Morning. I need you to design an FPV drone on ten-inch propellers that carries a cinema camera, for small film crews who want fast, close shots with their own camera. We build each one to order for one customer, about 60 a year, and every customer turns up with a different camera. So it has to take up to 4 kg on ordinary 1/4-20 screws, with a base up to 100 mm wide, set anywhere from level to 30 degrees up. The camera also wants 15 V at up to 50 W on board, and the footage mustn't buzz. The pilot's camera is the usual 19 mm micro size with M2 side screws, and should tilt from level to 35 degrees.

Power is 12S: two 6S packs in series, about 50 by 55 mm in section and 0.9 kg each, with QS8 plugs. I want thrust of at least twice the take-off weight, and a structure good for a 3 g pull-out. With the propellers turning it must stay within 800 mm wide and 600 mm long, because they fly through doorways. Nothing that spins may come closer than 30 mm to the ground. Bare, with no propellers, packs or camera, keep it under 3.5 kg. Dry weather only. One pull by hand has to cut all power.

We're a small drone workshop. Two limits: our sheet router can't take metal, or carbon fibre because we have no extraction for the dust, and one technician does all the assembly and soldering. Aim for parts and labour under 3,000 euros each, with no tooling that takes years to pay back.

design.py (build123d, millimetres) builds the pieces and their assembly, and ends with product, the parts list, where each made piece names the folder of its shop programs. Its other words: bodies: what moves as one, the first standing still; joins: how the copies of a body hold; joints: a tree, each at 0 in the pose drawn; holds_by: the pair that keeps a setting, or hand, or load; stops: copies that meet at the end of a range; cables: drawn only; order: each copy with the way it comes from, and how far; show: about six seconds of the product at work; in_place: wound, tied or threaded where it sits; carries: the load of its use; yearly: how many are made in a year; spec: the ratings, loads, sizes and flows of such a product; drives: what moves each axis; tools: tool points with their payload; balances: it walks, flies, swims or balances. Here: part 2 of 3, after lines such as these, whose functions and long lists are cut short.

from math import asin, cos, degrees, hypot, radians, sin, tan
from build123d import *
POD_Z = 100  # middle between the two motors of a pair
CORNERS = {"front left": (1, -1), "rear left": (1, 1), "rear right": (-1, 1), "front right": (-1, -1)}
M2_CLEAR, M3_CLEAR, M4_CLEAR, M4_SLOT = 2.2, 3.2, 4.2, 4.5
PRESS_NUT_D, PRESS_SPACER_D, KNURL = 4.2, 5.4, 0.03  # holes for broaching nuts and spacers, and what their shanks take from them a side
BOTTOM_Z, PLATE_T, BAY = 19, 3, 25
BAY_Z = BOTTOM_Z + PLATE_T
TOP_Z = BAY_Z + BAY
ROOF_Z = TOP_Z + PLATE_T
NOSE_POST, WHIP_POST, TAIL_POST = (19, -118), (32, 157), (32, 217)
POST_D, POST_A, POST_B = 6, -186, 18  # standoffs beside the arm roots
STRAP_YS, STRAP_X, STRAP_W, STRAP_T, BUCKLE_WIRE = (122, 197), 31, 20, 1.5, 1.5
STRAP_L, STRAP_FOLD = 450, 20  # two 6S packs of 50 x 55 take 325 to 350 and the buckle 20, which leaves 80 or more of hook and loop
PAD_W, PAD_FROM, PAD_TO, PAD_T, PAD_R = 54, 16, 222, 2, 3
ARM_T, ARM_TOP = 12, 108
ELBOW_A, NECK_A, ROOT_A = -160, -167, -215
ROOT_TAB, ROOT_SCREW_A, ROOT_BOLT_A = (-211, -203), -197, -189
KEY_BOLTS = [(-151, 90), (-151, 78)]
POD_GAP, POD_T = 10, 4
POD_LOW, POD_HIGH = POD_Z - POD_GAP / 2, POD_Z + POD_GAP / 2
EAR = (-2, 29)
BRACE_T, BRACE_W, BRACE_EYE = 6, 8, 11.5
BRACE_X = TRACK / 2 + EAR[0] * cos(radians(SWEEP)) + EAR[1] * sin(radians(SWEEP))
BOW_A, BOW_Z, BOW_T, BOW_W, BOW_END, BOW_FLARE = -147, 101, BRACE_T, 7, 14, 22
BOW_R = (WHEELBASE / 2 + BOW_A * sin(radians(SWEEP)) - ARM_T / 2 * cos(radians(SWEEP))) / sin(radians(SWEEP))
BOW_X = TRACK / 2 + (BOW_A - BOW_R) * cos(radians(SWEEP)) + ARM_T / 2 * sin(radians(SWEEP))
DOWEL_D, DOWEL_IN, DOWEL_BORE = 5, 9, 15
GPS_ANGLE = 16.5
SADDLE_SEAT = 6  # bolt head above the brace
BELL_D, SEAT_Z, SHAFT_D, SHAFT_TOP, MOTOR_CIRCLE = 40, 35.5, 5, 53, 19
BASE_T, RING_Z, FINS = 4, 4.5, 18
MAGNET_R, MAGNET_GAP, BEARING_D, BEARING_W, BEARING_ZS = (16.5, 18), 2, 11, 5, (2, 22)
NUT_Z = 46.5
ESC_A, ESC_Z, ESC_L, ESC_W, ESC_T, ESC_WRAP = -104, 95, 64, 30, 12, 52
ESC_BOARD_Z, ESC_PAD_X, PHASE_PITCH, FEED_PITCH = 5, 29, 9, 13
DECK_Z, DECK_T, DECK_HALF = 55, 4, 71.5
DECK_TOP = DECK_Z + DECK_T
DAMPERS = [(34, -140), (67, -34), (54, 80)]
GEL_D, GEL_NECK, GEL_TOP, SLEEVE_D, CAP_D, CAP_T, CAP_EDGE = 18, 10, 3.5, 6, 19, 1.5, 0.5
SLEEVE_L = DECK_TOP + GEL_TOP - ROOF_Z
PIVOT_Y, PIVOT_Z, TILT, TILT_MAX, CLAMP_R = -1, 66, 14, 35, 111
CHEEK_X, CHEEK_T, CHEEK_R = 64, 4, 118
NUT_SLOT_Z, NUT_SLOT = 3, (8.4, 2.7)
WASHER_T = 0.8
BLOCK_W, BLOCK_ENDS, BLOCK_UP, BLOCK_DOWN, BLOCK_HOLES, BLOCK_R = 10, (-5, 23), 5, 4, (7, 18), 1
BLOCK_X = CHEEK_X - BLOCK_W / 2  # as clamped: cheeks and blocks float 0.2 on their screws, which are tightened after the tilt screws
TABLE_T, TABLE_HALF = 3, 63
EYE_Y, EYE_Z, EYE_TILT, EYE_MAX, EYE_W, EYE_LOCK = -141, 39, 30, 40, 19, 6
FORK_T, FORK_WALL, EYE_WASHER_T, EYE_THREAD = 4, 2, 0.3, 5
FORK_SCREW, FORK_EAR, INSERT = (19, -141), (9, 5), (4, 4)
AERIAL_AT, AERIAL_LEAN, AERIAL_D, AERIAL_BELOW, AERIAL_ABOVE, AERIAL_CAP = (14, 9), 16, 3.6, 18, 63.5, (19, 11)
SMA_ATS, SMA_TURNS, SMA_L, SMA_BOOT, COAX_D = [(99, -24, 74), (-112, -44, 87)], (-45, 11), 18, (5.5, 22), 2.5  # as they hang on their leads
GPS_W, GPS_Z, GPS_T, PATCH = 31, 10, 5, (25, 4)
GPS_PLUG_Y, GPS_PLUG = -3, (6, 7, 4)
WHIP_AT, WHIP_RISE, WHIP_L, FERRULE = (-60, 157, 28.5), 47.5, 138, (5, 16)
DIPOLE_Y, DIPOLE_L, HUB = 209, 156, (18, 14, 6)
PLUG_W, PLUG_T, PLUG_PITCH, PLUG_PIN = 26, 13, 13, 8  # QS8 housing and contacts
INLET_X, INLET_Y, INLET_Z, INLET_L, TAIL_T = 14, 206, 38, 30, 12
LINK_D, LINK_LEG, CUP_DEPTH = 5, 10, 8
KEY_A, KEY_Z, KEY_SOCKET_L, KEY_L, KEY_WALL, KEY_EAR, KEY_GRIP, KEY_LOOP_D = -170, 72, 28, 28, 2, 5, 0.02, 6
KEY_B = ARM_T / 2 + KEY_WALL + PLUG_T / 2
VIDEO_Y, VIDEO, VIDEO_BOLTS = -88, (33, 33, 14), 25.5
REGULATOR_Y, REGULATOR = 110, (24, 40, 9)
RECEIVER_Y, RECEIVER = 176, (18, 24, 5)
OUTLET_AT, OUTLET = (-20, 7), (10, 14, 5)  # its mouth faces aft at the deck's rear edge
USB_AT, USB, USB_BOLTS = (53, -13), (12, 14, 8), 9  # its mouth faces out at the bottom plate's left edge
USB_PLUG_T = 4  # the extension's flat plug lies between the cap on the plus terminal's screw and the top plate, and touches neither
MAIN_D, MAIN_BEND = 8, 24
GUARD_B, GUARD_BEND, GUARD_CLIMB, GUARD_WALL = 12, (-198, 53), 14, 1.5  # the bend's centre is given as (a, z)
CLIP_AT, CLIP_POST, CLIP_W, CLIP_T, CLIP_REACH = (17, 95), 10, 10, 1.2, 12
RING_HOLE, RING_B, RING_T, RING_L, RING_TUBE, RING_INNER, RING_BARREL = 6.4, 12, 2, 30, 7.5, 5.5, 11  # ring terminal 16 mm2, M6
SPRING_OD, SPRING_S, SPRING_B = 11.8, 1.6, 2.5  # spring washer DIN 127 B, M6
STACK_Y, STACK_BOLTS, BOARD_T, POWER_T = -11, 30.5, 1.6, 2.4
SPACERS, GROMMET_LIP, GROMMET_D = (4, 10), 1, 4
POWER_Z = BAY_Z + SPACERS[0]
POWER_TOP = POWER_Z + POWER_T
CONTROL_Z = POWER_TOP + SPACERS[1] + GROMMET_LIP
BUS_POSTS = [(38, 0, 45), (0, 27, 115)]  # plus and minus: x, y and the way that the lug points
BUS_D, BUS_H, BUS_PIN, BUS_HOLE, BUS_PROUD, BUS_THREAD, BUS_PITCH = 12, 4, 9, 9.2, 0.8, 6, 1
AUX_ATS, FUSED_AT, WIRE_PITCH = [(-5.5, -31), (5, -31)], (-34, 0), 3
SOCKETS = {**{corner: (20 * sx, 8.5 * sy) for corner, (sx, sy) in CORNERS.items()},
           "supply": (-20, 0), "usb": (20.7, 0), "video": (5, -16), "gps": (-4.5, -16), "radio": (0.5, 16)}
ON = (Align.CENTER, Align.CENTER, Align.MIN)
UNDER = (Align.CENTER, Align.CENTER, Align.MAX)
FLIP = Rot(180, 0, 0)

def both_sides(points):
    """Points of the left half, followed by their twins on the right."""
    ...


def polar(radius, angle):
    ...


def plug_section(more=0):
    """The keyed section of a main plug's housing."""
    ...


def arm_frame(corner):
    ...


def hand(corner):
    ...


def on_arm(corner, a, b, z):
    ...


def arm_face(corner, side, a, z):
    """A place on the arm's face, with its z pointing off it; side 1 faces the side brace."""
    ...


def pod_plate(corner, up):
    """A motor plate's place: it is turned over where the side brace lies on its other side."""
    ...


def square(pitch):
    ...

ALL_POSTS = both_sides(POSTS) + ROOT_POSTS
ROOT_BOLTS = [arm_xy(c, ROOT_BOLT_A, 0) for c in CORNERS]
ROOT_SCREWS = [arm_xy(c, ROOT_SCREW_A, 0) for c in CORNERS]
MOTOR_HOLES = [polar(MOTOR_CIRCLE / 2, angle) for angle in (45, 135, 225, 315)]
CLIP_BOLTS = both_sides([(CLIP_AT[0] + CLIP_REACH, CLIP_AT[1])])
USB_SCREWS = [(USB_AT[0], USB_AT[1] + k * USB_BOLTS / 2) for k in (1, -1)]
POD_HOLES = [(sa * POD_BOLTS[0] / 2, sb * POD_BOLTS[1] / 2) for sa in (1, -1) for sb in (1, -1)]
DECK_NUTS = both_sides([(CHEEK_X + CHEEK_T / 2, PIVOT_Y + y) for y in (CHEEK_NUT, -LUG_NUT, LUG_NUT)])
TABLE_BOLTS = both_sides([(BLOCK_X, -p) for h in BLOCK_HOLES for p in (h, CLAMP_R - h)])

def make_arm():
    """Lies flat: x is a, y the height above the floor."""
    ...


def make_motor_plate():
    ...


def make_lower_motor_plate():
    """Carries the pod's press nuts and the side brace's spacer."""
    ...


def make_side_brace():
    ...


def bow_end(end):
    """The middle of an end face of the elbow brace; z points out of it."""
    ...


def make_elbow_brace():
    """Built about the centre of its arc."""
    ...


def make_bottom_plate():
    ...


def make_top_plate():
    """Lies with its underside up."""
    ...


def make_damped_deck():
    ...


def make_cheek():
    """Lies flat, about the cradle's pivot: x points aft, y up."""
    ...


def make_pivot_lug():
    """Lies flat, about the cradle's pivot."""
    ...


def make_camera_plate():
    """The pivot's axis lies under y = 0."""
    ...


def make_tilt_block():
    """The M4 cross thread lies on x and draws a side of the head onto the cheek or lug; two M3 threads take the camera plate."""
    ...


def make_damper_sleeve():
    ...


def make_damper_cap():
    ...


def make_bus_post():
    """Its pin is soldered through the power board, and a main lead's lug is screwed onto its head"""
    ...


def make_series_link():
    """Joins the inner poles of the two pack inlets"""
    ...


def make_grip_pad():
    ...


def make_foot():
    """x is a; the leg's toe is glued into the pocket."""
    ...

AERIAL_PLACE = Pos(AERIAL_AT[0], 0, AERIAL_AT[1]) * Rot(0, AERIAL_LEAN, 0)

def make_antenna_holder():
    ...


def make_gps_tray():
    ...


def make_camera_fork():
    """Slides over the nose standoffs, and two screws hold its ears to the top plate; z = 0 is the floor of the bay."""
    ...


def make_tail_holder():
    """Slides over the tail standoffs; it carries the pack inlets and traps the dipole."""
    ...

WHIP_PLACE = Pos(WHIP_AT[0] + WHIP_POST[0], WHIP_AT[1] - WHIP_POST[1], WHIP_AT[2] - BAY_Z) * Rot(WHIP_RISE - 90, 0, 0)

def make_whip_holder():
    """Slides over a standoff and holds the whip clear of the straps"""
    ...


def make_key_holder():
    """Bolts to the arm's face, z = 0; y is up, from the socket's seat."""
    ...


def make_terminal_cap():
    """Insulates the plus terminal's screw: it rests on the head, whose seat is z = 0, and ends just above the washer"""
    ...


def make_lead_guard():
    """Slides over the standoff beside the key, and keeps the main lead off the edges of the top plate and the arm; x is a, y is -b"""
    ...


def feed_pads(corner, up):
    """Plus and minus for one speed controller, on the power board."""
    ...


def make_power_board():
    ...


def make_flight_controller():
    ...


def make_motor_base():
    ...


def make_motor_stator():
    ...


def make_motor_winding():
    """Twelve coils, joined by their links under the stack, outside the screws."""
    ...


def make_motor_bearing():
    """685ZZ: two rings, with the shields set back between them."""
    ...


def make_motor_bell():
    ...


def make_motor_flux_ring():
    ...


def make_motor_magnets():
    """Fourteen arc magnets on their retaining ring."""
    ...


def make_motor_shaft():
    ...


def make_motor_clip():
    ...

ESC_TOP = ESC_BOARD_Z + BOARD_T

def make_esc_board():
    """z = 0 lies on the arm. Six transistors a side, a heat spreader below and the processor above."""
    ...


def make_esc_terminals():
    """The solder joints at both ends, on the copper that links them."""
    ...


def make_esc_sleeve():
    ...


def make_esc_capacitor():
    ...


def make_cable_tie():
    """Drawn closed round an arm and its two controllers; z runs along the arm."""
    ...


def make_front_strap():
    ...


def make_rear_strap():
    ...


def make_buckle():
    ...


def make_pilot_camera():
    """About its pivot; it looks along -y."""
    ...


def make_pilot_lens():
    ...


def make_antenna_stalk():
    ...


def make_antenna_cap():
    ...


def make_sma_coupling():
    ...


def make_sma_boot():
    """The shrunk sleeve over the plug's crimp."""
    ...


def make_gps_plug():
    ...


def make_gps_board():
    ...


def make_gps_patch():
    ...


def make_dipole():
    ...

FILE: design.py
def make_whip():
    with BuildPart() as whip:
        Cylinder(FERRULE[0] / 2, FERRULE[1], align=ON)
        Cylinder(0.8, WHIP_L, align=ON)
        with Locations((0, 0, WHIP_L)):
            Cylinder(1.3, 16, align=UNDER)
    return whip.part


def plug_housing(length):
    with BuildPart() as housing:
        extrude(plug_section(), amount=length)
    return housing.part


def make_pack_inlet():
    with BuildPart() as inlet:
        add(plug_housing(INLET_L))
        with BuildSketch(Plane.XY.offset(INLET_L)):
            add(plug_section(-1))
            with GridLocations(PLUG_PITCH, 1, 2, 1):
                Circle(PLUG_PIN / 2, mode=Mode.SUBTRACT)  # the pins
        extrude(amount=-10, mode=Mode.SUBTRACT)
        with GridLocations(PLUG_PITCH, 1, 2, 1):
            Cylinder(LINK_D / 2 + 0.1, CUP_DEPTH, align=ON, mode=Mode.SUBTRACT)  # solder cups
    return inlet.part


def make_key_socket():
    with BuildPart() as socket:
        add(plug_housing(KEY_SOCKET_L))
        with BuildSketch(Plane.XY.offset(KEY_SOCKET_L)):
            add(plug_section(-1))
        extrude(amount=-10, mode=Mode.SUBTRACT)
    return socket.part


def make_arming_key():
    with BuildPart() as key:
        add(plug_housing(KEY_L))
        extrude(plug_section(KEY_GRIP - 1), amount=-10)
    return key.part


def make_key_sheath():
    with BuildPart() as sheath:
        with BuildSketch():
            add(plug_section(1))
            add(plug_section(), mode=Mode.SUBTRACT)
        extrude(amount=KEY_L)
        with BuildSketch(Plane.XY.offset(KEY_L)):  # the cover, through which the loop leaves
            add(plug_section(1))
            with GridLocations(PLUG_PITCH, 1, 2, 1):
                Circle(KEY_LOOP_D / 2, mode=Mode.SUBTRACT)
        extrude(amount=1)
        with Locations((4, 0, KEY_L)):
            Box(4, 2 * PLUG_T, KEY_L - 3, align=UNDER, mode=Mode.SUBTRACT)  # slits that let it spring over the housing
    return sheath.part


def make_key_loop():
    with BuildPart() as loop:
        with BuildLine(Plane.XZ):
            Line((-PLUG_PITCH / 2, KEY_L), (-PLUG_PITCH / 2, KEY_L + 15))
            CenterArc((0, KEY_L + 15), PLUG_PITCH / 2, 180, -180)
            Line((PLUG_PITCH / 2, KEY_L + 15), (PLUG_PITCH / 2, KEY_L))
        with BuildSketch(Plane((-PLUG_PITCH / 2, 0, KEY_L))):
            Circle(KEY_LOOP_D / 2)
        sweep()
    return loop.part


def make_video_unit():
    with BuildPart() as unit:
        Box(*VIDEO, align=ON)
        fillet(unit.edges().filter_by(Axis.Z), 2)
        with Locations((0, 0, VIDEO[2])):
            with GridLocations(4, 1, 7, 1):
                Box(2, VIDEO[1] - 6, 1.5, align=UNDER, mode=Mode.SUBTRACT)  # cooling ribs
        with Locations(square(VIDEO_BOLTS)):
            Cylinder(1, 5, align=ON, mode=Mode.SUBTRACT)
    return unit.part


def wrapped_box(size):
    with BuildPart() as box:
        Box(*size, align=ON)
        fillet(box.edges().filter_by(Axis.Y), 1)
    return box.part


def make_regulator():
    return wrapped_box(REGULATOR)


def make_receiver():
    return wrapped_box(RECEIVER)


def make_camera_outlet():
    with BuildPart() as outlet:
        add(wrapped_box(OUTLET))
        with Locations([Location((x, OUTLET[1] / 2, OUTLET[2] / 2), (90, 0, 0)) for x in (-2.5, 2.5)]):
            Cylinder(1, 6, align=ON, mode=Mode.SUBTRACT)
    return outlet.part


def make_usb_port():
    with BuildPart() as port:
        Box(*USB, align=ON)
        fillet(port.edges().filter_by(Axis.Z), 1)
        with BuildSketch(Plane.YZ.offset(USB[0] / 2)):
            with Locations((0, USB[2] - 2.5)):
                SlotOverall(8.4, 2.6)  # USB-C
        extrude(amount=-6.5, mode=Mode.SUBTRACT)
        with GridLocations(1, USB_BOLTS, 1, 2):
            Cylinder(1, 4, align=ON, mode=Mode.SUBTRACT)
    return port.part


def make_cable_lug():
    """The lead leaves along x."""
    end = RING_L - RING_B / 2
    with BuildPart() as lug:
        with BuildSketch():
            Circle(RING_B / 2)
            with Locations((RING_B / 4, 0)):
                Rectangle(RING_B / 2 + 0.2, RING_B)
            Circle(RING_HOLE / 2, mode=Mode.SUBTRACT)
        extrude(amount=RING_T)
        with BuildSketch(Plane.YZ.offset(RING_B / 2)):  # the flat palm opens into the tube
            with Locations((0, RING_T / 2)):
                RectangleRounded(RING_B, RING_T, 0.2 * RING_T)
        with BuildSketch(Plane.YZ.offset(end - RING_BARREL)):
            with Locations((0, RING_TUBE / 2)):
                RectangleRounded(RING_TUBE, RING_TUBE, RING_TUBE / 2 - 0.02)
        loft()
        with BuildSketch(Plane.YZ.offset(end - RING_BARREL)):
            with Locations((0, RING_TUBE / 2)):
                Circle(RING_TUBE / 2)
        extrude(amount=RING_BARREL)
        with BuildSketch(Plane.YZ.offset(end)):
            with Locations((0, RING_TUBE / 2)):
                Circle(RING_INNER / 2)
        extrude(amount=-RING_BARREL, mode=Mode.SUBTRACT)
        with Locations((end - RING_BARREL + 1.3, 0, RING_TUBE)):
            Cylinder(0.8, RING_TUBE, mode=Mode.SUBTRACT)  # to see that the wire is home
    return lug.part


def make_spring_washer():
    with BuildPart() as washer:
        Cylinder(SPRING_OD / 2, SPRING_S, align=ON)
        Cylinder(SPRING_OD / 2 - SPRING_B, 3 * SPRING_S, mode=Mode.SUBTRACT)
        with Locations(Location((SPRING_OD / 2, 0, SPRING_S / 2), (30, 0, 0))):  # the slanting split
            Box(SPRING_OD / 2, 0.12 * SPRING_B + 0.1, 4 * SPRING_S, mode=Mode.SUBTRACT)
    return washer.part


def make_lead_clip():
    """A P-clip, drawn closed; the lead runs along y."""
    r, bend, end = (MAIN_D + CLIP_T) / 2, 1 + CLIP_T / 2, CLIP_REACH + CLIP_W / 2
    middle, upper = r + CLIP_T / 2, 1.5 * CLIP_T + 0.02
    fall = degrees(asin((middle - upper - bend) / (r + bend)))
    knee = polar(r + bend, fall)[0]
    with BuildPart() as clip:
        with BuildLine(Plane.XZ):
            Line((end, CLIP_T / 2), (0, CLIP_T / 2))
            CenterArc((0, middle), r, -90, -270 - fall)
            CenterArc((knee, upper + bend), bend, 180 - fall, 90 + fall)
            Line((knee, upper), (end, upper))
        with BuildSketch(Plane((end, 0, CLIP_T / 2), x_dir=(0, 1, 0), z_dir=(-1, 0, 0))):
            Rectangle(CLIP_W, CLIP_T)
        sweep()
        with Locations((CLIP_REACH, 0)):
            Cylinder(M4_SLOT / 2, CLIP_W, mode=Mode.SUBTRACT)
    return clip.part


# ---------------------------------------------------------------- standard parts
def tube(outer, bore, length):
    with BuildPart() as part:
        Cylinder(outer / 2, length, align=ON)
        Cylinder(bore / 2, length, align=ON, mode=Mode.SUBTRACT)
    return part.part


def make_lower_gel():
    with BuildPart() as gel:
        add(tube(GEL_D, SLEEVE_D, DECK_Z - ROOF_Z))
        add(tube(GEL_NECK, SLEEVE_D, DECK_TOP - ROOF_Z))
    return gel.part


def make_grommet():
    with BuildPart() as grommet:
        Cylinder(GROMMET_D / 2, BOARD_T, align=ON)
        with Locations((0, 0, -GROMMET_LIP), (0, 0, BOARD_T)):
            Cylinder(3, GROMMET_LIP, align=ON)
        Cylinder(1.5, 10, mode=Mode.SUBTRACT)
    return grommet.part


def button_screw(length, d=3):
    """ISO 7380"""
    head, high, key, crown = {3: (5.7, 1.65, 2, 1.3), 4: (7.6, 2.2, 2.5, 1.6), 6: (10.5, 3.3, 4, 2.5)}[d]
    with BuildPart() as screw:
        with BuildSketch(Plane.XZ):
            with BuildLine():
                Polyline((crown, high), (0, high), (0, -length), (0.38 * d, -length), (d / 2, 0.12 * d - length), (d / 2, 0), (head / 2, 0), (head / 2, 0.15 * high))
                RadiusArc((head / 2, 0.15 * high), (crown, high), -d)
            make_face()
        revolve(axis=Axis.Z)
        with BuildSketch(Plane.XY.offset(high)):
            RegularPolygon(key / 2, 6, major_radius=False)
        extrude(amount=-d / 3, mode=Mode.SUBTRACT)
    return screw.part


def cap_screw(d, length):
    """ISO 4762"""
    head, key = {2: (3.8, 1.5), 3: (5.5, 2.5), 4: (7, 3)}[d]
    with BuildPart() as screw:
        Cylinder(head / 2, d, align=ON)
        chamfer(screw.edges().sort_by(Axis.Z)[-1], d / 10)
        Cylinder(d / 2, length, align=UNDER)
        with BuildSketch(Plane.XY.offset(d)):
            RegularPolygon(key / 2, 6, major_radius=False)
        extrude(amount=-d / 2, mode=Mode.SUBTRACT)
    return screw.part


def nut(d, flats, height, collar=0, sides=6):
    with BuildPart() as part:
        with BuildSketch():
            RegularPolygon(flats / 2, sides, major_radius=False, rotation=45 if sides == 4 else 0)
        extrude(amount=height)
        if collar:
            Cylinder(flats * 0.47, height + collar, align=ON)
        Cylinder(d / 2, height + collar, align=ON, mode=Mode.SUBTRACT)
    return part.part


def make_press_nut():
    with BuildPart() as part:
        Cylinder(2.8, 1.5, align=ON)
        Cylinder(PRESS_NUT_D / 2 + KNURL, 1.5, align=UNDER)
        Cylinder(1.5, 6, mode=Mode.SUBTRACT)
    return part.part


def make_insert():
    with BuildPart() as insert:
        Cylinder(INSERT[0] / 2, INSERT[1], align=UNDER)
        Cylinder(1.5, INSERT[1], align=UNDER, mode=Mode.SUBTRACT)
    return insert.part


def make_brace_spacer():
    """A broaching spacer with a plain bore"""
    with BuildPart() as part:
        Cylinder(3.5, POD_GAP - BRACE_T, align=ON)
        Cylinder(PRESS_SPACER_D / 2 + KNURL, 1.5, align=UNDER)
        Cylinder(1.8, POD_GAP, mode=Mode.SUBTRACT)
    return part.part


def cross_dowel(length):
    """Its M3 thread lies on z."""
    with BuildPart() as dowel:
        Cylinder(DOWEL_D / 2, length, rotation=(90, 0, 0))
        Cylinder(1.5, DOWEL_D, mode=Mode.SUBTRACT)
        with GridLocations(1, length, 1, 2):
            Box(0.8, 1.2, DOWEL_D, mode=Mode.SUBTRACT)
    return dowel.part


# ---------------------------------------------------------------- where the copies stand
SIDES = (1, -1)
MOTORS = [(c, up) for c in CORNERS for up in SIDES]
MOTOR_PLACES = [on_arm(c, 0, 0, POD_Z + up * (POD_GAP / 2 + POD_T)) * Rot(90 - 90 * up, 0, 0) for c, up in MOTORS]
ESC_PLACES = [arm_face(c, up, ESC_A, ESC_Z) for c, up in MOTORS]
BOWS = [Rot(0, 0, 90 - 90 * s) * Pos(BOW_X, 0, BOW_Z) for s in SIDES]
SADDLES = [bow * Pos(BOW_R, 0, BOW_T) for bow in BOWS] + [BOWS[1] * Rot(0, 0, GPS_ANGLE) * Pos(BOW_R, 0, BOW_T)]
BOW_ENDS = [bow * bow_end(end) for bow in BOWS for end in SIDES]
SMA_PLACES = [Pos(at) * Rot(0, 0, turn) * Rot(90, 0, 0) for at, turn in zip(SMA_ATS, SMA_TURNS)]
CRADLE = Pos(0, PIVOT_Y, PIVOT_Z) * Rot(-TILT, 0, 0)
TILT_AXLES = [CRADLE * Pos(0, -p, 0) * Rot(0, 90 * s, 0) for p in (0, CLAMP_R) for s in SIDES]
CHEEKS = [Pos(x, PIVOT_Y, PIVOT_Z) * Rot(90, 90, 0) for x in (CHEEK_X, -CHEEK_X - CHEEK_T)]
EYE = Pos(0, EYE_Y, EYE_Z) * Rot(-EYE_TILT, 0, 0)
EYE_SEATS = [EYE * Pos(s * (EYE_W / 2 + FORK_T), y, 0) * Rot(0, 90 * s, 0) for y in (0, EYE_LOCK) for s in SIDES]
KEY_FACE = arm_face("rear left", 1, KEY_A, KEY_Z)
KEY_SOCKET = on_arm("rear left", KEY_A, KEY_B, KEY_Z)
KEY = KEY_SOCKET * Pos(0, 0, KEY_SOCKET_L)
WHIP_HOLDER = Pos(-WHIP_POST[0], WHIP_POST[1], BAY_Z)
STACK = [(x, STACK_Y + y) for x, y in square(STACK_BOLTS)]
DAMPER_XY = both_sides(DAMPERS)
LUGS = [Location((x, STACK_Y + y, POWER_TOP + BUS_H), (0, 0, way)) for x, y, way in BUS_POSTS]
CLIPS = [Pos(s * CLIP_AT[0], CLIP_AT[1], BAY_Z + CLIP_POST) * Rot(0, 0, 90 - 90 * s) for s in SIDES]
CLIP_TOP = BAY_Z + CLIP_POST + 2 * CLIP_T + 0.02

if __name__ == "__main__":
    arm, foot, side_brace, elbow_brace = make_arm(), make_foot(), make_side_brace(), make_elbow_brace()
    upper_plate, lower_plate, brace_spacer = make_motor_plate(), make_lower_motor_plate(), make_brace_spacer()
    cheek, lug, block, bus_post, cable_lug, lead_clip = make_cheek(), make_pivot_lug(), make_tilt_block(), make_bus_post(), make_cable_lug(), make_lead_clip()
    base, stator, winding, bearing, bell = make_motor_base(), make_motor_stator(), make_motor_winding(), make_motor_bearing(), make_motor_bell()
    flux_ring, magnets, shaft, clip = make_motor_flux_ring(), make_motor_magnets(), make_motor_shaft(), make_motor_clip()
    esc_board, esc_terminals, esc_sleeve, esc_capacitor, tie = make_esc_board(), make_esc_terminals(), make_esc_sleeve(), make_esc_capacitor(), make_cable_tie()
    sleeve, cap, lower_gel, upper_gel = make_damper_sleeve(), make_damper_cap(), make_lower_gel(), tube(GEL_D, SLEEVE_D, GEL_TOP)
    holder, stalk, radome, coupling, inlet, buckle = make_antenna_holder(), make_antenna_stalk(), make_antenna_cap(), make_sma_coupling(), make_pack_inlet(), make_buckle()
    m3 = {length: button_screw(length) for length in (8, 10, 16, 20, 22, 25, 30)}
    m2x6, m2x8, m3x40, m4x12, m4x25, m6x10 = cap_screw(2, 6), cap_screw(2, 8), cap_screw(3, 40), cap_screw(4, 12), button_screw(25, 4), button_screw(10, 6)
    prop_nut, lock_nut, clip_nut, square_nut = nut(5, 8, 4.7, 1.5), nut(3, 5.5, 2.4, 1.6), nut(4, 7, 3.2, 1.8), nut(3, 5.5, 2.4, sides=4)
    standoff, press_nut, dowel, root_dowel, grommet = tube(POST_D, 3, BAY), make_press_nut(), cross_dowel(BOW_T), cross_dowel(ARM_T), make_grommet()
    spacers, clip_post, insert, boot = [nut(3, 5.5, length) for length in SPACERS], tube(8, M4_CLEAR, CLIP_POST), make_insert(), make_sma_boot()
    washer, small_washer, spring_washer = tube(9, 4.3, WASHER_T), tube(5, M2_CLEAR, EYE_WASHER_T), make_spring_washer()
    assembly = Compound(children=[
        Pos(0, 0, BOTTOM_Z) * make_bottom_plate(),  # Bottom plate-1
        Pos(0, 0, ROOF_Z) * Rot(0, 180, 0) * make_top_plate(),  # Top plate-1
        *[Pos(x, y, BAY_Z) * standoff for x, y in ALL_POSTS],  # Standoff
        *[Pos(x, y, BOTTOM_Z) * FLIP * m3[10] for x, y in ALL_POSTS],  # Bottom screw
        *[Pos(x, y, ROOF_Z) * m3[10] for x, y in ALL_POSTS],  # Top screw
        *[arm_frame(c) * Pos(0, ARM_T / 2, 0) * Rot(90, 0, 0) * arm for c in CORNERS],  # Arm
        *[on_arm(c, ROOT_SCREW_A, 0, BAY_Z + DOWEL_IN) * root_dowel for c in CORNERS],  # Root dowel
        *[Pos(x, y, BOTTOM_Z) * FLIP * m3[16] for x, y in ROOT_SCREWS],  # Root screw
        *[Pos(x, y, ROOF_Z) * m3x40 for x, y in ROOT_BOLTS],  # Root bolt
        *[Pos(x, y, BOTTOM_Z) * FLIP * lock_nut for x, y in ROOT_BOLTS],  # Root nut
        *[arm_frame(c) * foot for c in CORNERS],  # Foot
        *[pod_plate(c, 1) * upper_plate for c in CORNERS],  # Motor plate
        *[pod_plate(c, -1) * lower_plate for c in CORNERS],  # Lower motor plate
        *[on_arm(c, a, b, POD_LOW - POD_T) * FLIP * press_nut for c in CORNERS for a, b in POD_HOLES],  # Pod nut
        *[on_arm(c, a, b, POD_HIGH + POD_T) * m3[22] for c in CORNERS for a, b in POD_HOLES],  # Pod screw
        *[place * Pos(a, b, -POD_T) * FLIP * m3[8] for place in MOTOR_PLACES for a, b in MOTOR_HOLES],  # Motor screw
        *[on_arm(c, *EAR, POD_LOW) * brace_spacer for c in CORNERS],  # Brace spacer
        *[Pos(s * BRACE_X, 0, POD_HIGH - BRACE_T) * side_brace for s in SIDES],  # Side brace
        *[on_arm(c, *EAR, POD_HIGH + POD_T) * m3[25] for c in CORNERS],  # Brace bolt
        *[on_arm(c, *EAR, POD_LOW - POD_T) * FLIP * lock_nut for c in CORNERS],  # Brace nut
        *[place * base for place in MOTOR_PLACES],  # Motor base
        *[place * stator for place in MOTOR_PLACES],  # Motor stator
        *[place * winding for place in MOTOR_PLACES],  # Motor winding
        *[place * Pos(0, 0, z) * bearing for place in MOTOR_PLACES for z in BEARING_ZS],  # Motor bearing
        *[place * bell for place in MOTOR_PLACES],  # Motor bell
        *[place * flux_ring for place in MOTOR_PLACES],  # Motor flux ring
        *[place * magnets for place in MOTOR_PLACES],  # Motor magnets
        *[place * shaft for place in MOTOR_PLACES],  # Motor shaft
        *[place * clip for place in MOTOR_PLACES],  # Motor clip
        *[place * Pos(0, 0, NUT_Z) * prop_nut for place in MOTOR_PLACES],  # Propeller nut
        *[place * esc_board for place in ESC_PLACES],  # Speed controller
        *[place * esc_terminals for place in ESC_PLACES],  # Controller terminals
        *[place * esc_sleeve for place in ESC_PLACES],  # Controller sleeve
        *[place * esc_capacitor for place in ESC_PLACES],  # Controller capacitor
        *[on_arm(c, ESC_A, 0, ESC_Z) * Rot(90, -90 * hand(c), 0) * tie for c in CORNERS],  # Cable tie
        *[bow * elbow_brace for bow in BOWS],  # Elbow brace
        *[end * Pos(0, 0, -DOWEL_IN) * dowel for end in BOW_ENDS],  # Cross dowel
        *[end * Pos(0, 0, ARM_T) * m3[25] for end in BOW_ENDS],  # Elbow screw
        *[saddle * holder for saddle in SADDLES[:2]],  # Antenna holder
        *[saddle * AERIAL_PLACE * stalk for saddle in SADDLES[:2]],  # Video antenna
        *[saddle * AERIAL_PLACE * radome for saddle in SADDLES[:2]],  # Antenna cap
        *[place * coupling for place in SMA_PLACES],  # SMA coupling
        *[place * boot for place in SMA_PLACES],  # SMA boot
        SADDLES[2] * make_gps_tray(),  # GPS tray-1
        SADDLES[2] * make_gps_board(),  # GPS receiver-1
        SADDLES[2] * make_gps_patch(),  # GPS patch-1
        SADDLES[2] * make_gps_plug(),  # GPS plug-1
        *[saddle * Pos(0, 0, SADDLE_SEAT) * m3[20] for saddle in SADDLES],  # Saddle bolt
        *[saddle * Pos(0, 0, -BOW_T) * FLIP * lock_nut for saddle in SADDLES],  # Saddle nut
        *[Pos(x, y, TOP_Z) * FLIP * press_nut for x, y in DAMPER_XY],  # Press nut
        *[Pos(x, y, ROOF_Z) * sleeve for x, y in DAMPER_XY],  # Damper sleeve
        *[Pos(x, y, ROOF_Z) * lower_gel for x, y in DAMPER_XY],  # Lower gel ring
        *[Pos(x, y, DECK_TOP) * upper_gel for x, y in DAMPER_XY],  # Upper gel ring
        *[Pos(x, y, ROOF_Z + SLEEVE_L) * cap for x, y in DAMPER_XY],  # Damper cap
        *[Pos(x, y, ROOF_Z + SLEEVE_L + CAP_T) * m3[20] for x, y in DAMPER_XY],  # Damper screw
        Pos(0, 0, DECK_Z) * make_damped_deck(),  # Damped deck-1
        *[place * cheek for place in CHEEKS],  # Cheek
        *[place * lug for place in CHEEKS],  # Pivot lug
        *[Pos(x, y, DECK_TOP + NUT_SLOT_Z) * square_nut for x, y in DECK_NUTS],  # Square nut
        *[Pos(x, y, DECK_Z) * FLIP * m3[10] for x, y in DECK_NUTS],  # Deck screw
        CRADLE * Pos(0, 0, BLOCK_UP) * make_camera_plate(),  # Camera plate-1
        *[CRADLE * Pos(s * BLOCK_X, -p, 0) * Rot(0, 0, 0 if p else 180) * block for p in (0, CLAMP_R) for s in SIDES],  # Tilt block
        *[CRADLE * Pos(x, y, BLOCK_UP + TABLE_T) * m3[10] for x, y in TABLE_BOLTS],  # Plate screw
        *[axle * Pos(0, 0, CHEEK_X + CHEEK_T) * washer for axle in TILT_AXLES],  # Tilt washer
        *[axle * Pos(0, 0, CHEEK_X + CHEEK_T + WASHER_T) * m4x12 for axle in TILT_AXLES],  # Tilt screw
        Pos(0, 0, BAY_Z) * make_camera_fork(),  # Camera fork-1
        *[Pos(x, y, TOP_Z) * insert for x, y in both_sides([FORK_SCREW])],  # Fork insert
        *[Pos(x, y, ROOF_Z) * m3[8] for x, y in both_sides([FORK_SCREW])],  # Fork screw
        EYE * make_pilot_camera(),  # Pilot camera-1
        EYE * make_pilot_lens(),  # Pilot lens-1
        *[seat * small_washer for seat in EYE_SEATS],  # Fork washer
        *[seat * Pos(0, 0, EYE_WASHER_T) * m2x8 for seat in EYE_SEATS],  # Camera screw
        *[Pos(x, y, BOTTOM_Z) * FLIP * m3[30] for x, y in STACK],  # Stack screw
        *[Pos(x, y, BAY_Z) * spacers[0] for x, y in STACK],  # Low spacer
        *[Pos(x, y, POWER_TOP) * spacers[1] for x, y in STACK],  # High spacer
        Pos(0, STACK_Y, POWER_Z) * make_power_board(),  # Power board-1
        *[place * Pos(0, 0, -BUS_H) * bus_post for place in LUGS],  # Bus post
        *[place * cable_lug for place in LUGS],  # Cable lug
        *[place * Pos(0, 0, RING_T) * spring_washer for place in LUGS],  # Lug washer
        *[place * Pos(0, 0, RING_T + SPRING_S) * m6x10 for place in LUGS],  # Lug screw
        LUGS[0] * Pos(0, 0, RING_T + SPRING_S) * make_terminal_cap(),  # Terminal cap-1
        arm_frame("rear left") * make_lead_guard(),  # Lead guard-1
        *[place * lead_clip for place in CLIPS],  # Lead clip
        *[Pos(x, y, BAY_Z) * clip_post for x, y in CLIP_BOLTS],  # Clip spacer
        *[Pos(x, y, CLIP_TOP) * m4x25 for x, y in CLIP_BOLTS],  # Clip bolt
        *[Pos(x, y, BOTTOM_Z) * FLIP * clip_nut for x, y in CLIP_BOLTS],  # Clip nut
        Pos(0, STACK_Y, CONTROL_Z) * make_flight_controller(),  # Flight controller-1
        *[Pos(x, y, CONTROL_Z) * grommet for x, y in STACK],  # Grommet
        *[Pos(x, y, CONTROL_Z + BOARD_T + GROMMET_LIP) * lock_nut for x, y in STACK],  # Stack nut
        Pos(0, VIDEO_Y, BAY_Z) * make_video_unit(),  # Video unit-1
        *[Pos(x, VIDEO_Y + y, BOTTOM_Z) * FLIP * m2x6 for x, y in square(VIDEO_BOLTS)],  # Video screw
        Pos(0, REGULATOR_Y, BAY_Z) * make_regulator(),  # Camera regulator-1
        Pos(0, RECEIVER_Y, BAY_Z) * make_receiver(),  # Radio receiver-1
        Pos(*OUTLET_AT, DECK_TOP) * make_camera_outlet(),  # Camera outlet-1
        Pos(*USB_AT, BAY_Z) * make_usb_port(),  # USB port-1
        *[Pos(x, y, BOTTOM_Z) * FLIP * m2x6 for x, y in USB_SCREWS],  # Port screw
        Pos(0, TAIL_POST[1], BAY_Z) * make_tail_holder(),  # Tail holder-1
        *[Pos(s * INLET_X, INLET_Y, INLET_Z) * Rot(-90, 0, 0) * inlet for s in SIDES],  # Pack inlet
        Pos(0, INLET_Y + CUP_DEPTH - LINK_LEG, INLET_Z) * make_series_link(),  # Series link-1
        Pos(0, DIPOLE_Y, BAY_Z + HUB[2] / 2) * make_dipole(),  # Dipole antenna-1
        WHIP_HOLDER * make_whip_holder(),  # Whip holder-1
        WHIP_HOLDER * WHIP_PLACE * make_whip(),  # Whip antenna-1
        KEY_FACE * make_key_holder(),  # Key holder-1
        *[arm_face("rear left", 1, a, z) * Pos(0, 0, KEY_EAR) * m3[25] for a, z in KEY_BOLTS],  # Key bolt
        *[arm_face("rear left", -1, a, z) * lock_nut for a, z in KEY_BOLTS],  # Key nut
        KEY_SOCKET * make_key_socket(),  # Key socket-1
        KEY * make_arming_key(),  # Arming key-1
        KEY * make_key_sheath(),  # Key sheath-1
        KEY * make_key_loop(),  # Key loop-1
        Pos(0, (PAD_FROM + PAD_TO) / 2, ROOF_Z) * make_grip_pad(),  # Grip pad-1
        Pos(0, STRAP_YS[0], ROOF_Z) * Rot(90, 0, 0) * make_front_strap(),  # Front strap-1
        Pos(0, STRAP_YS[1], ROOF_Z) * Rot(90, 0, 0) * make_rear_strap(),  # Rear strap-1
        *[Pos(STRAP_X, y, ROOF_Z + PAD_T + 0.5) * buckle for y in STRAP_YS],  # Buckle
    ])


# ---------------------------------------------------------------- wiring
def lead(d, finish, *points, bend=None):
    """A lead on the frame along straight runs, whose corners are rounded as widely as the runs allow, up to bend."""
    points = [Vector(p) for p in points]
    runs = [b - a for a, b in zip(points, points[1:])]
    turns = [0, *[tan(radians(a.get_angle(b)) / 2) for a, b in zip(runs, runs[1:])], 0]
    radii = [run.length / max(a + b, 0.01) for run, a, b in zip(runs, turns, turns[1:])]
    stops = [(points[0], runs[0])]
    for k in range(1, len(runs)):
        radius, before, after = min(radii[k - 1], radii[k], bend or 3.3 * d + 4), runs[k - 1].normalized(), runs[k].normalized()
        crown = [(points[k] + (after - before).normalized() * radius * (hypot(1, turns[k]) - 1), before + after)] if turns[k] > 0.5 else []
        stops += [(points[k] - before * radius * turns[k], before), *crown, (points[k] + after * radius * turns[k], after)]
    stops.append((points[-1], runs[-1]))
    stops = [s for s, after in zip(stops, [*stops[1:], None]) if after is None or (after[0] - s[0]).length > 0.5]
    return {"d": d, "finish": finish, "through": [["frame", list(p), list(way.normalized())] for p, way in stops]}


def along(corner, side, *points):
    return [on_arm(corner, a, side * b, z).position for a, b, z in points]


BLACK, RED, WHITE, YELLOW = "black rubber", "#c0281e plastic", "white plastic", "#e0b030 plastic"
PHASE_D, FEED_D, SIGNAL_D = 2.5, 3.5, 1.4  # 16 and 14 AWG in silicone, and twisted 30 AWG
SOLDER_B = ARM_T / 2 + ESC_TOP + 1.6
SOCKET_Z = CONTROL_Z + BOARD_T + 1.5
KEY_PASS = 6  # leads drop this much further out where the key's bolts end, clear of nut and thread
ROOT_PASS, REAR_ROOT_PASS = 3, 8  # feeds turn this far past an arm's root; further where they bend round its cut corner


def socket(name, out=0):
    x, y = SOCKETS[name]
    way = Vector(x, 0).normalized() if abs(x) > abs(y) else Vector(0, y).normalized()
    return Vector(x, STACK_Y + y, SOCKET_Z) + way * (2 + out)


def drive_leads(corner, up):
    """Three phases, plus, minus and the signal lead of one speed controller."""
    sy = CORNERS[corner][1]
    exit_z, pad_a, feed_a, leads = POD_Z + up * (POD_GAP / 2 + POD_T + 2), ESC_A + ESC_PAD_X, ESC_A - ESC_PAD_X, []
    for k in (-1, 0, 1):
        b, z = SOLDER_B + PHASE_D / 2, ESC_Z - up * k * PHASE_PITCH
        leads.append(lead(PHASE_D, BLACK, *along(corner, up, (-11, 2.7 * k, exit_z), (k - 31, 2.7 * k, exit_z), (3 * k - 44, 10 + k, exit_z), (-63, b, z), (pad_a, b, z))))
    level, wide = POWER_TOP + FEED_D / 2, corner == "rear left" and up > 0  # the key's leads take this channel
    aside = KEY_PASS if corner == "rear left" and up < 0 else 0
    turn_a = ROOT_A - (REAR_ROOT_PASS if sy > 0 and up < 0 else ROOT_PASS)
    for finish, k, (x, y) in zip((RED, BLACK), SIDES, feed_pads(corner, up)):
        b, drop = 10.5 + 2 * k * up, aside - 153 - 3 * k
        channel = [(drop + 7, b + 8, 62), (drop + 3, b + 17, level - 3), (-180, b + 20, level - 3), (-200, b + 20, level)] if wide else [(drop, b, 62), (drop - 2, b, level), (turn_a, b, level)]
        leads.append(lead(FEED_D, finish, *along(corner, up, (feed_a, SOLDER_B + FEED_D / 2, ESC_Z + k * FEED_PITCH / 2), *channel), (x, STACK_Y + y, level)))
    channel = [(-141, 24, 70), (-152, 33, SOCKET_Z), (-200, 34, SOCKET_Z)] if wide else [(1.25 * aside - 157, 11.5 - 3 * up, 58), (aside - 163, 8, SOCKET_Z), (-220, 8, SOCKET_Z)]
    shift = Vector(0, -sy * up, 0)
    leads.append(lead(SIGNAL_D, WHITE if up > 0 else BLACK, *along(corner, up, (feed_a, ARM_T / 2 + ESC_TOP + SIGNAL_D, ESC_Z), *channel),
                      socket(corner, 9) + shift, socket(corner) + shift))
    return leads

def video_leads(k):
    """From an antenna's stalk through the SMA coupling to the video unit."""
    s, corner, stalk = SIDES[k], ("front left", "front right")[k], SADDLES[k] * AERIAL_PLACE
    boot = -SMA_L / 2 - SMA_BOOT[1]
    ends = [(SMA_PLACES[k] * Pos(0, 0, z)).position for z in (boot - 13, boot, SMA_L / 2, SMA_L / 2 + 7)]
    tail = [(stalk * Pos(0, 0, -AERIAL_BELOW - z)).position for z in (0, 4)] + [(130, 8, 85)] * (s > 0)
    low, face = BAY_Z + 1.5, VIDEO_Y + VIDEO[1] / 2
    return [lead(COAX_D, BLACK, *tail, ends[0], ends[1]),
            lead(1.6, BLACK, *ends[2:], *along(corner, 1, (-165, 20, low + 1), (-180, 11, low), (-220, 11, low), (-220, -16, low)), (s * 10, face + 10, 26), (s * 10, face, 26))]


def main_leads():
    """Minus from the inlet to its lug; plus from the inlet to the key, through the guard, and from the key to its lug."""
    pins = [Vector(s * (INLET_X + PLUG_PITCH / 2), INLET_Y, INLET_Z) for s in SIDES]
    clips = [place.position + Vector(0, 0, CLIP_T + MAIN_D / 2) for place in CLIPS]
    lugs = [[(place * Pos(RING_L - RING_B / 2 + out, 0, RING_TUBE / 2)).position for out in (8, 0)] for place in LUGS]
    runs = [[pin, pin - Vector(0, 30), clip + Vector(0, 30), clip - Vector(0, 14)] for pin, clip in zip(pins, clips)]
    inner, outer, (a, z) = KEY_A - PLUG_PITCH / 2, KEY_A + PLUG_PITCH / 2, GUARD_BEND
    knee = (a + MAIN_BEND, GUARD_B, z - MAIN_BEND * tan(radians(45 + GUARD_CLIMB / 2)))
    turn = (knee[0] - 86, GUARD_B, knee[2] + 86 * tan(radians(GUARD_CLIMB)))
    return [lead(MAIN_D, BLACK, *runs[1], *lugs[1]),
            lead(MAIN_D, RED, *runs[0], (3, 60, 35), *along("rear left", 1, turn, knee, (knee[0], GUARD_B, z + 3.5), (inner, KEY_B, KEY_Z - 3.5), (inner, KEY_B, KEY_Z)), bend=MAIN_BEND),
            lead(MAIN_D, RED, *along("rear left", 1, (outer, KEY_B, KEY_Z), (outer, KEY_B, lugs[0][0].Z), (-189, 35, lugs[0][0].Z)), *lugs[0], bend=MAIN_BEND)]


VIDEO_BACK, REGULATOR_Z, AUX_Z = VIDEO_Y + VIDEO[1] / 2, BAY_Z + REGULATOR[2] / 2, POWER_TOP + 1
CONTROL_FEED, VIDEO_FEED, FUSED_FEED = [Vector(x, STACK_Y + y, AUX_Z) for x, y in (*AUX_ATS, FUSED_AT)]
OUTLET_BACK = Vector(OUTLET_AT[0], OUTLET_AT[1] - OUTLET[1] / 2, DECK_TOP + OUTLET[2] / 2)

# Rails
#   44.4 V (50.4 V full): 60 A in hover, 120 A at the drives' rated torque and 290 A at their peak, with 85% from motor and controller together.
#       Two 6S packs on the tail's QS8 inlets (150 A, 300 A for 10 s), in series by a copper link; plus runs through the anti-spark key,
#       which is the hard stop. The 6 AWG mains (2.3 K/s at the peak) end in crimped lugs on the power board's posts.
#       Each controller holds its motor to 42 A and reports its current; the flight controller adds the eight, throttles back above 290 A
#       at once and to 150 A after 10 s, and warns of low packs. This rail has no fuse, since one that blew would drop the craft.
#   12 V, 1 A, twice: converters on the power board, each behind a 1 A fuse, for the flight controller and for the video unit.
#   5 V, 1 A and 3.3 V, 0.6 A: made on the flight controller, for itself and both receivers; USB joins the 5 V, each source through a diode.
#   15 V, 5 A: camera regulator, behind a 4 A fuse in a holder at the power board's right edge, through the yellow lead to the outlet on the deck.
# Loads
#   Each motor (42 A peak, 1340 W at the shaft): three 16 AWG phases from its own 80 A controller; it has no brake and no encoder.
#   Each controller (36 A peak): a 14 AWG pair from the power board, and signal, ground and telemetry to the flight controller.
#   Satellite receiver, radio receiver and video unit: a serial lead each. Pilot's camera and four antennas: coaxial leads.
# The leads end at the flight controller in JST SH plugs: 3 ways for its supply, 4 for each pair of controllers, 5 for each receiver, 6 for the video unit.
# Signal leads, 12 and 15 V pairs and the video unit's serial lead are each drawn as one strand
cables = [
    *[one for corner, up in MOTORS for one in drive_leads(corner, up)],
    *video_leads(0), *video_leads(1), *main_leads(),
    lead(2, RED, VIDEO_FEED, (VIDEO_FEED.X, VIDEO_BACK, AUX_Z)),
    lead(2, RED, CONTROL_FEED, CONTROL_FEED + Vector(0, -9, 1), (-22, -44, 38), (-40, -20, 38), socket("supply", 16), socket("supply")),
    lead(2, BLACK, socket("video"), socket("video", 18), (5, VIDEO_BACK + 10, 32), (5, VIDEO_BACK, 32)),
    lead(2.5, BLACK, socket("usb", 2), (USB_AT[0], STACK_Y, SOCKET_Z), (USB_AT[0], STACK_Y, BAY_Z + USB[2])),
    *[lead(0.9, finish, *[Vector(p) + Vector(2 - pin, 0) for p in (socket("radio"), socket("radio", 100), (0, 152, 25), (0, RECEIVER_Y - RECEIVER[1] / 2, 25))])
      for pin, finish in enumerate((RED, BLACK, WHITE, YELLOW))],
    *[lead(1.8, finish, *[(SADDLES[2] * Pos(-GPS_W / 2 - GPS_PLUG[0] - out, GPS_PLUG_Y + k, GPS_Z + GPS_T / 2)).position for out in (0, 6)], (-83, -15 - 2 * k, 94), (-76, -11 - k, 66), (-77, -11 - k, 40),
           (-45 - k, -20 - k, 45), (-k - 28, -40 - k, 45), socket("gps", 13 + k) + Vector(k, 0), socket("gps") + Vector(k, 0)) for finish, k in ((BLACK, -1), ("#8a6a70 plastic", 1))],
    *[lead(2, finish, FUSED_FEED + Vector(0, -k * WIRE_PITCH / 2), FUSED_FEED + Vector(6 + 1.5 * k, 8, 8), *along("rear right", -1, (-224, 10 + k, 37 - k), (-164 + 1.2 * k, 12 + k, 37 - k), (-164 + 1.2 * k, 20, 68)),
           (-57 - k, 96 + 0.6 * k, 72), (-47 - k, 114 + 2 * k, 36), (-30, 114 + 2 * k, REGULATOR_Z), (-REGULATOR[0] / 2, 114 + 2 * k, REGULATOR_Z)) for finish, k in ((RED, 1), (BLACK, -1))],
    lead(3.4, YELLOW, (0, REGULATOR_Y - REGULATOR[1] / 2, REGULATOR_Z), (0, 80, REGULATOR_Z), (16, 66, 27), (22, 44, 45), (42, 12, 45), (90, 14, 44), (88, 34, 63), (66, 36, 62.5), (54, 19, 62.5),
         (30, 4, OUTLET_BACK.Z), (OUTLET_BACK.X, -16, OUTLET_BACK.Z), OUTLET_BACK),
    lead(1.2, BLACK, (0, DIPOLE_Y - 4, 25), (0, RECEIVER_Y + RECEIVER[1] / 2, 25)),
    lead(1.2, BLACK, *[(WHIP_HOLDER * WHIP_PLACE * Pos(0, 0, z)).position for z in (0, -9)], (-48, 143, 24), (-24, 146, 25), (-18, 170, 25), (-RECEIVER[0] / 2, 170, 25)),
    {"d": 2, "finish": BLACK, "through": [["pilot camera", list((EYE * Pos(0, 10, 0)).position), [0, *polar(1, -EYE_TILT)]],
                                          ["frame", [0, NOSE_POST[1], 27], [0, 1, 0]], ["frame", [0, VIDEO_Y - VIDEO[1] / 2, 28], [0, 1, 0]]]},
]


# ---------------------------------------------------------------- the product
def copies(piece, count, first=1):
    return [f"{piece}-{n}" for n in range(first, first + count)]


def put(names, way=None, travel=0):
    names = [names] if isinstance(names, str) else names
    return {"put": names, "from": list(way), "travel": travel} if way is not None else {"put": names}


def group(name, *steps):
    return {"group": name, "steps": list(steps)}


def out_of(place):
    return place.z_axis.direction


def made(folder, material, finish):
    return {"folder": folder, "material": material, "finish": finish}


def bought(name, material, finish, grams, **more):
    return {"bought": name, "material": material, "finish": finish, "grams": grams, **more}


def steel(name, finish="stainless steel"):
    return {"bought": name, "finish": finish}


def tapped(d, pitch, start, end):
    return {"male": False, "d": d, "pitch": pitch, "from": list(start), "to": list(end)}


CARBON = ("phenolic laminate", "#333436 plastic")
PRINTED = ("PA12", "#232427 plastic")
MOTOR = "brushless outrunner motor 3220, 500 KV, 12S, 42 A, shaft 5, N45SH magnets"
ESC = "brushless speed controller 14S, 80 A, with telemetry and a current limit set to 42 A"
PLUG = "150 A, 300 A peak"
KEY_NAME = f"QS8-S anti-spark loop key, {PLUG}"
STRAP = f"hook and loop strap {STRAP_W} x {STRAP_L} with buckle"
TILT_SCREW = "socket cap screw M4 x 12 with captive washer, DIN 6900"
STATOR_PARTS, ROTOR_PARTS = ("Motor base", "Motor stator", "Motor winding"), ("Motor bell", "Motor flux ring", "Motor magnets", "Motor shaft", "Motor clip")
ESC_PARTS = ("Speed controller", "Controller terminals", "Controller sleeve", "Controller capacitor")
ROTORS = [f"{corner} {'upper' if up > 0 else 'lower'} rotor" for corner, up in MOTORS]
SPINS = [hand(corner) * up for corner, up in MOTORS]
UP, DOWN, AFT, AHEAD = (0, 0, 1), (0, 0, -1), (0, 1, 0), (0, -1, 0)


def motor_steps(m):
    way = out_of(MOTOR_PLACES[m - 1])
    return [put([f"{part}-{m}" for part in STATOR_PARTS + ROTOR_PARTS] + copies("Motor bearing", 2, 2 * m - 1), way, 10),
            put(copies("Motor screw", 4, 4 * m - 3), -way, 12), put(f"Propeller nut-{m}", way, 10)]


def arm_steps(n):
    """Each arm is screwed down before it is let go."""
    across = arm_frame(list(CORNERS)[n - 1]).y_axis.direction
    return [group(f"arm {n}", put(f"Arm-{n}"), put(f"Root dowel-{n}", across, 14), put(f"Foot-{n}", DOWN, 16)),
            put(f"@arm {n}", UP, 50), put(f"Root screw-{n}", DOWN, 18)]


def pod_steps(n):
    """The upper half rests on the arm's tabs; the lower half is held against it until the screws have it."""
    return [group(f"upper pod {n}", put(f"Motor plate-{n}"), *motor_steps(2 * n - 1)),
            group(f"lower pod {n}", put(f"Lower motor plate-{n}"), put(copies("Pod nut", 4, 4 * n - 3), DOWN, 5), put(f"Brace spacer-{n}", UP, 5), *motor_steps(2 * n)),
            put(f"@upper pod {n}", UP, 12), put(f"@lower pod {n}", DOWN, 20), put(copies("Pod screw", 4, 4 * n - 3), UP, 50)]


product = {
    "name": "Coaxial X8 cinema lifter, 10 inch, 12S",
    "yearly": 60,
    "pieces": {
        "Bottom plate": made("bottom_plate", *CARBON),
        "Top plate": made("top_plate", *CARBON),
        "Arm": made("arm", *CARBON),
        "Motor plate": made("motor_plate", *CARBON),
        "Lower motor plate": made("lower_motor_plate", *CARBON),
        "Side brace": made("side_brace", *CARBON),
        "Elbow brace": made("elbow_brace", *CARBON),
        "Damped deck": made("damped_deck", *CARBON),
        "Cheek": made("cheek", *CARBON),
        "Pivot lug": made("pivot_lug", *CARBON),
        "Camera plate": made("camera_plate", *CARBON),
        "Tilt block": made("tilt_block", "aluminium 6061-T6", "aluminium"),
        "Damper sleeve": made("damper_sleeve", "aluminium 6061-T6", "aluminium"),
        "Damper cap": made("damper_cap", "aluminium 6061-T6", "#3a3a3c anodised aluminium"),
        "Bus post": {**made("bus_post", "brass C360", "tin"), "threads": [tapped(BUS_THREAD, BUS_PITCH, (0, 0, BUS_H), (0, 0, -POWER_T - BUS_PROUD))]},
        "Series link": made("series_link", "copper", "black paint"),
        "Grip pad": made("grip_pad", "rubber", "#25272c rubber"),
        "Foot": made("foot", *PRINTED),
        "Antenna holder": made("antenna_holder", *PRINTED),
        "GPS tray": made("gps_tray", *PRINTED),
        "Camera fork": made("camera_fork", *PRINTED),
        "Tail holder": made("tail_holder", *PRINTED),
        "Whip holder": made("whip_holder", *PRINTED),
        "Key holder": made("key_holder", *PRINTED),
        "Lead guard": made("lead_guard", *PRINTED),
        "Terminal cap": made("terminal_cap", *PRINTED),
        "Power board": made("power_board", "FR4", "black plastic"),
        "Flight controller": made("flight_controller", "FR4", "black plastic"),
        "Motor base": bought(MOTOR, "aluminium 7075", "black anodised", 12, threads=[tapped(3, 0.5, (x, y, 0), (x, y, BASE_T)) for x, y in MOTOR_HOLES]),
        "Motor stator": bought(MOTOR, "silicon steel", "#56604f paint", 41),
        "Motor winding": bought(MOTOR, "copper", "copper", 25),
        "Motor bearing": bought(MOTOR, "bearing steel", "steel", 1.9),
        "Motor bell": bought(MOTOR, "aluminium 7075", "#2b2b2e paint", 9),
        "Motor flux ring": bought(MOTOR, "mild steel", "#38383a paint", 21),
        "Motor magnets": bought(MOTOR, "neodymium", "nickel", 19),
        "Motor shaft": bought(MOTOR, "hardened steel", "steel", 7, threads=[{"male": True, "d": SHAFT_D, "pitch": 0.8, "from": [0, 0, SEAT_Z + 3], "to": [0, 0, SHAFT_TOP]}]),
        "Motor clip": bought(MOTOR, "spring steel", "blackened steel", 0.2),
        "Speed controller": bought(ESC, "FR4", "#1d1f22 plastic", 14),
        "Controller terminals": bought(ESC, "solder", "tin", 2),
        "Controller sleeve": bought(ESC, "polyolefin", "#1c1d20 plastic", 2),
        "Controller capacitor": bought(ESC, "aluminium", "#2a2d36 plastic", 3),
        "Cable tie": bought("cable tie 3.6 x 200, nylon, 180 N", "pa66", "black plastic", 0.8, flexible=True),
        # Both rings are drawn as the sleeve squeezes them; free, each is 0.8 higher
        "Lower gel ring": bought("gel bush 18 x 5 as fitted, with neck, firm grade, for M3 and 5 kg", "silicone", "#3c3d40 rubber", 1.5),
        "Upper gel ring": bought("gel ring 18 x 3.5 as fitted, firm grade, for M3 and 5 kg", "silicone", "#3c3d40 rubber", 0.9),
        "Pilot camera": bought("FPV micro camera 19 x 19, digital", "aluminium", "aluminium", 6,
                               threads=[tapped(2, 0.4, (s * EYE_W / 2, y, 0), (s * (EYE_W / 2 - EYE_THREAD), y, 0)) for s in SIDES for y in (0, EYE_LOCK)]),
        "Pilot lens": bought("FPV micro camera 19 x 19, digital", "glass and plastic", "black plastic", 4),
        "Video unit": bought("digital video transmitter 5.8 GHz, 7 to 26 V, 9 W", "aluminium", "grey anodised", 28,
                             threads=[tapped(2, 0.4, (x, y, 0), (x, y, 5)) for x, y in square(VIDEO_BOLTS)]),
        "Video antenna": bought("video antenna 5.8 GHz on a coaxial stalk", "coaxial cable", "black plastic", 4),
        "Antenna cap": bought("video antenna 5.8 GHz on a coaxial stalk", "polycarbonate", "#bfc0be plastic", 2),
        "SMA coupling": bought("SMA plug and jack, mated", "brass", "gold", 5),
        "SMA boot": bought("SMA plug and jack, mated", "polyolefin", "black plastic", 0.4),
        "GPS receiver": bought("satellite receiver module 31 x 31, 5 V", "FR4", "#33456e plastic", 6),
        "GPS patch": bought("satellite receiver module 31 x 31, 5 V", "ceramic", "#e6dcd2 plastic", 9),
        "GPS plug": bought("satellite receiver module 31 x 31, 5 V", "PA", WHITE, 0.2),
        "Radio receiver": bought("diversity radio receiver 900 MHz, 5 V", "FR4", "black plastic", 2),
        "Dipole antenna": bought("T dipole antenna 900 MHz", "wire and plastic", "black plastic", 3.5),
        "Whip antenna": bought("whip antenna 900 MHz", "wire and plastic", "black plastic", 2.5),
        "Camera regulator": bought("step-down regulator module 60 V to 15 V, 5 A", "FR4", "black plastic", 16),
        "Camera outlet": bought("XT30 socket, 15 A", "PA and brass", "black plastic", 1.5),
        "USB port": bought(f"USB-C socket in a moulded block with two M2 inserts, on a 60 mm micro-B extension with a flat plug, {USB_PLUG_T} thick",
                           "PA and brass", "black plastic", 3, threads=[tapped(2, 0.4, (0, k * USB_BOLTS / 2, 0), (0, k * USB_BOLTS / 2, 4)) for k in SIDES]),
        "Pack inlet": bought(f"QS8 plug, {PLUG}", "PA and brass", YELLOW, 17),
        "Key socket": bought(f"QS8 socket with sheath, {PLUG}", "PA and brass", "#1c1d20 plastic", 18),
        "Arming key": bought(KEY_NAME, "PA and brass", YELLOW, 20),
        "Key sheath": bought(KEY_NAME, "PA", "#1c1d20 plastic", 2.6),
        "Key loop": bought(KEY_NAME, "copper rod of 16 mm2 in a sleeve", RED, 8),
        "Cable lug": bought("bare ring terminal 16 mm2, M6", "copper, tinned", "tin", 4.9),
        "Lug washer": bought("spring lock washer M6, DIN 127 B, 6.1 x 11.8 x 1.6", "spring steel", "zinc steel", 0.86),
        "Lead clip": bought("nylon P-clip 8 mm, 10 wide, M4, black", "pa6", "black plastic", 0.8, flexible=True),
        "Clip spacer": bought("aluminium round spacer M4 x 10, plain, outside 8", "aluminium", "black anodised", 1),
        "Front strap": bought(STRAP, "fabric", "#1e1f23 fabric", 8, flexible=True),
        "Rear strap": bought(STRAP, "fabric", "#1e1f23 fabric", 8, flexible=True),
        "Buckle": bought(STRAP, "steel wire", "steel", 0.9),
        "Standoff": bought("aluminium round spacer M3 x 25, threaded, outside 6", "aluminium", "black anodised", 1.51, threads=[tapped(3, 0.5, (0, 0, 0), (0, 0, BAY))]),
        "Brace spacer": bought("knurled broaching spacer 3.6 x 4 for a 5.4 hole in laminate", "steel", "blackened steel", 1),
        **{name: bought(f"hexagon spacer M3 x {length}, threaded, 5.5 across flats, nylon", "pa6", "black plastic", 0.022 * length, threads=[tapped(3, 0.5, (0, 0, 0), (0, 0, length))])
           for name, length in zip(("Low spacer", "High spacer"), SPACERS)},
        "Grommet": bought("damping grommet M3 for a 4 mm hole, 1.6 mm board", "silicone", "#c0281e rubber", 0.1),
        **{name: bought(f"cross dowel barrel nut M3, 5 x {length}, slotted, steel", "mild steel S235", "blackened steel", 0.12 * length,
                        threads=[tapped(3, 0.5, (0, 0, -DOWEL_D / 2), (0, 0, DOWEL_D / 2))]) for name, length in (("Cross dowel", BOW_T), ("Root dowel", ARM_T))},
        "Square nut": bought("square nut M3, 5.5 x 2.4", "stainless steel 304", "stainless steel", 0.45, threads=[tapped(3, 0.5, (0, 0, 0), (0, 0, 2.4))]),
        "Tilt screw": bought(TILT_SCREW, "stainless steel 304", "stainless steel", 2.1, threads=[{"male": True, "d": 4, "pitch": 0.7, "from": [0, 0, -WASHER_T], "to": [0, 0, -12]}]),
        "Tilt washer": bought(TILT_SCREW, "stainless steel 304", "stainless steel", 0.3),
        **{name: bought("knurled broaching nut M3 for a 4.2 hole in laminate", "steel", "zinc steel", 0.3, threads=[tapped(3, 0.5, (0, 0, -1.5), (0, 0, 1.5))])
           for name in ("Press nut", "Pod nut")},
        "Fork insert": steel("INSERT M3x4", "brass"),
        "Clip nut": steel("ISO10511 M4"),
        "Propeller nut": steel("ISO7040 M5", "dark grey steel"),
        **{name: steel("ISO10511 M3") for name in ("Root nut", "Brace nut", "Saddle nut", "Key nut", "Stack nut")},
        **{name: steel(f"ISO7380 M3x{length}") for name, length in {
            "Motor screw": 8, "Fork screw": 8, "Bottom screw": 10, "Top screw": 10, "Deck screw": 10, "Plate screw": 10, "Root screw": 16, "Saddle bolt": 20,
            "Damper screw": 20, "Pod screw": 22, "Key bolt": 25, "Brace bolt": 25, "Elbow screw": 25, "Stack screw": 30}.items()},
        "Root bolt": steel("ISO4762 M3x40"),
        "Clip bolt": steel("ISO7380 M4x25"),
        "Lug screw": steel("ISO7380 M6x10"),
        "Camera screw": bought("socket cap screw M2 x 8 with thread lock patch", "alloy steel", "blackened steel", 0.3,
                               threads=[{"male": True, "d": 2, "pitch": 0.4, "from": [0, 0, 0], "to": [0, 0, -8]}]),
        "Fork washer": steel("ISO7089 M2", "blackened steel"),
        **{name: steel("ISO4762 M2x6", "blackened steel") for name in ("Video screw", "Port screw")},
    },
    "bodies": {
        "frame": ["Bottom plate-1"],
        **{rotor: [f"{part}-{m}" for part in (*ROTOR_PARTS, "Propeller nut")] for m, rotor in enumerate(ROTORS, 1)},
        "cradle": ["Camera plate-1", *copies("Plate screw", 8), *[c for piece in ("Tilt block", "Tilt washer", "Tilt screw") for c in copies(piece, 4)]],
        "pilot camera": ["Pilot camera-1", "Pilot lens-1", *copies("Fork washer", 4), *copies("Camera screw", 4)],
    },
    "joins": [
        *[[f"Controller sleeve-{m}", f"Arm-{(m + 1) // 2}", "glue"] for m in range(1, 9)],  # double-sided tape
        *[[f"Cable tie-{(m + 1) // 2}", f"Controller sleeve-{m}", "tie"] for m in range(1, 9)],
        *[[nut_name, "Top plate-1", "press"] for nut_name in copies("Press nut", 6)],
        *[[nut_name, f"Lower motor plate-{n}", "press"] for n in range(1, 5) for nut_name in [*copies("Pod nut", 4, 4 * n - 3), f"Brace spacer-{n}"]],
        *[[insert_name, "Camera fork-1", "press"] for insert_name in copies("Fork insert", 2)],
        *[[post, "Power board-1", "solder"] for post in copies("Bus post", 2)],
        *[["Series link-1", inlet_name, "solder"] for inlet_name in copies("Pack inlet", 2)],
        *[[f"Foot-{n}", f"Arm-{n}", "glue"] for n in range(1, 5)],
        *[["Tail holder-1", f"Standoff-{n}", "glue"] for n in (4, 5)],
        *[[f"Video antenna-{n}", f"Antenna holder-{n}", "glue"] for n in (1, 2)],
        ["GPS receiver-1", "GPS tray-1", "glue"],
        ["Whip antenna-1", "Whip holder-1", "glue"],
        ["Whip holder-1", "Standoff-6", "glue"],
        ["Lead guard-1", "Standoff-11", "glue"],
        ["Terminal cap-1", "Lug screw-1", "glue"],  # a little silicone, so that it peels off for service
        ["Dipole antenna-1", "Tail holder-1", "glue"],
        # Plugs that are pulled on are set in epoxy
        *[[inlet_name, "Tail holder-1", "glue"] for inlet_name in copies("Pack inlet", 2)],
        ["Key socket-1", "Key holder-1", "glue"],
        ["Camera outlet-1", "Damped deck-1", "glue"],
        ["Arming key-1", "Key socket-1", "press"],  # a plug that its sprung contacts hold and a hand pulls
        ["Camera regulator-1", "Bottom plate-1", "glue"],  # foam tape
        ["Radio receiver-1", "Bottom plate-1", "glue"],  # foam tape
        ["Grip pad-1", "Top plate-1", "glue"],
        # Each strap runs through two slots and closes by hook and loop; it is drawn as an endless ring with its lap
        ["Front strap-1", "Top plate-1", "linked"],
        ["Rear strap-1", "Top plate-1", "linked"],
    ],
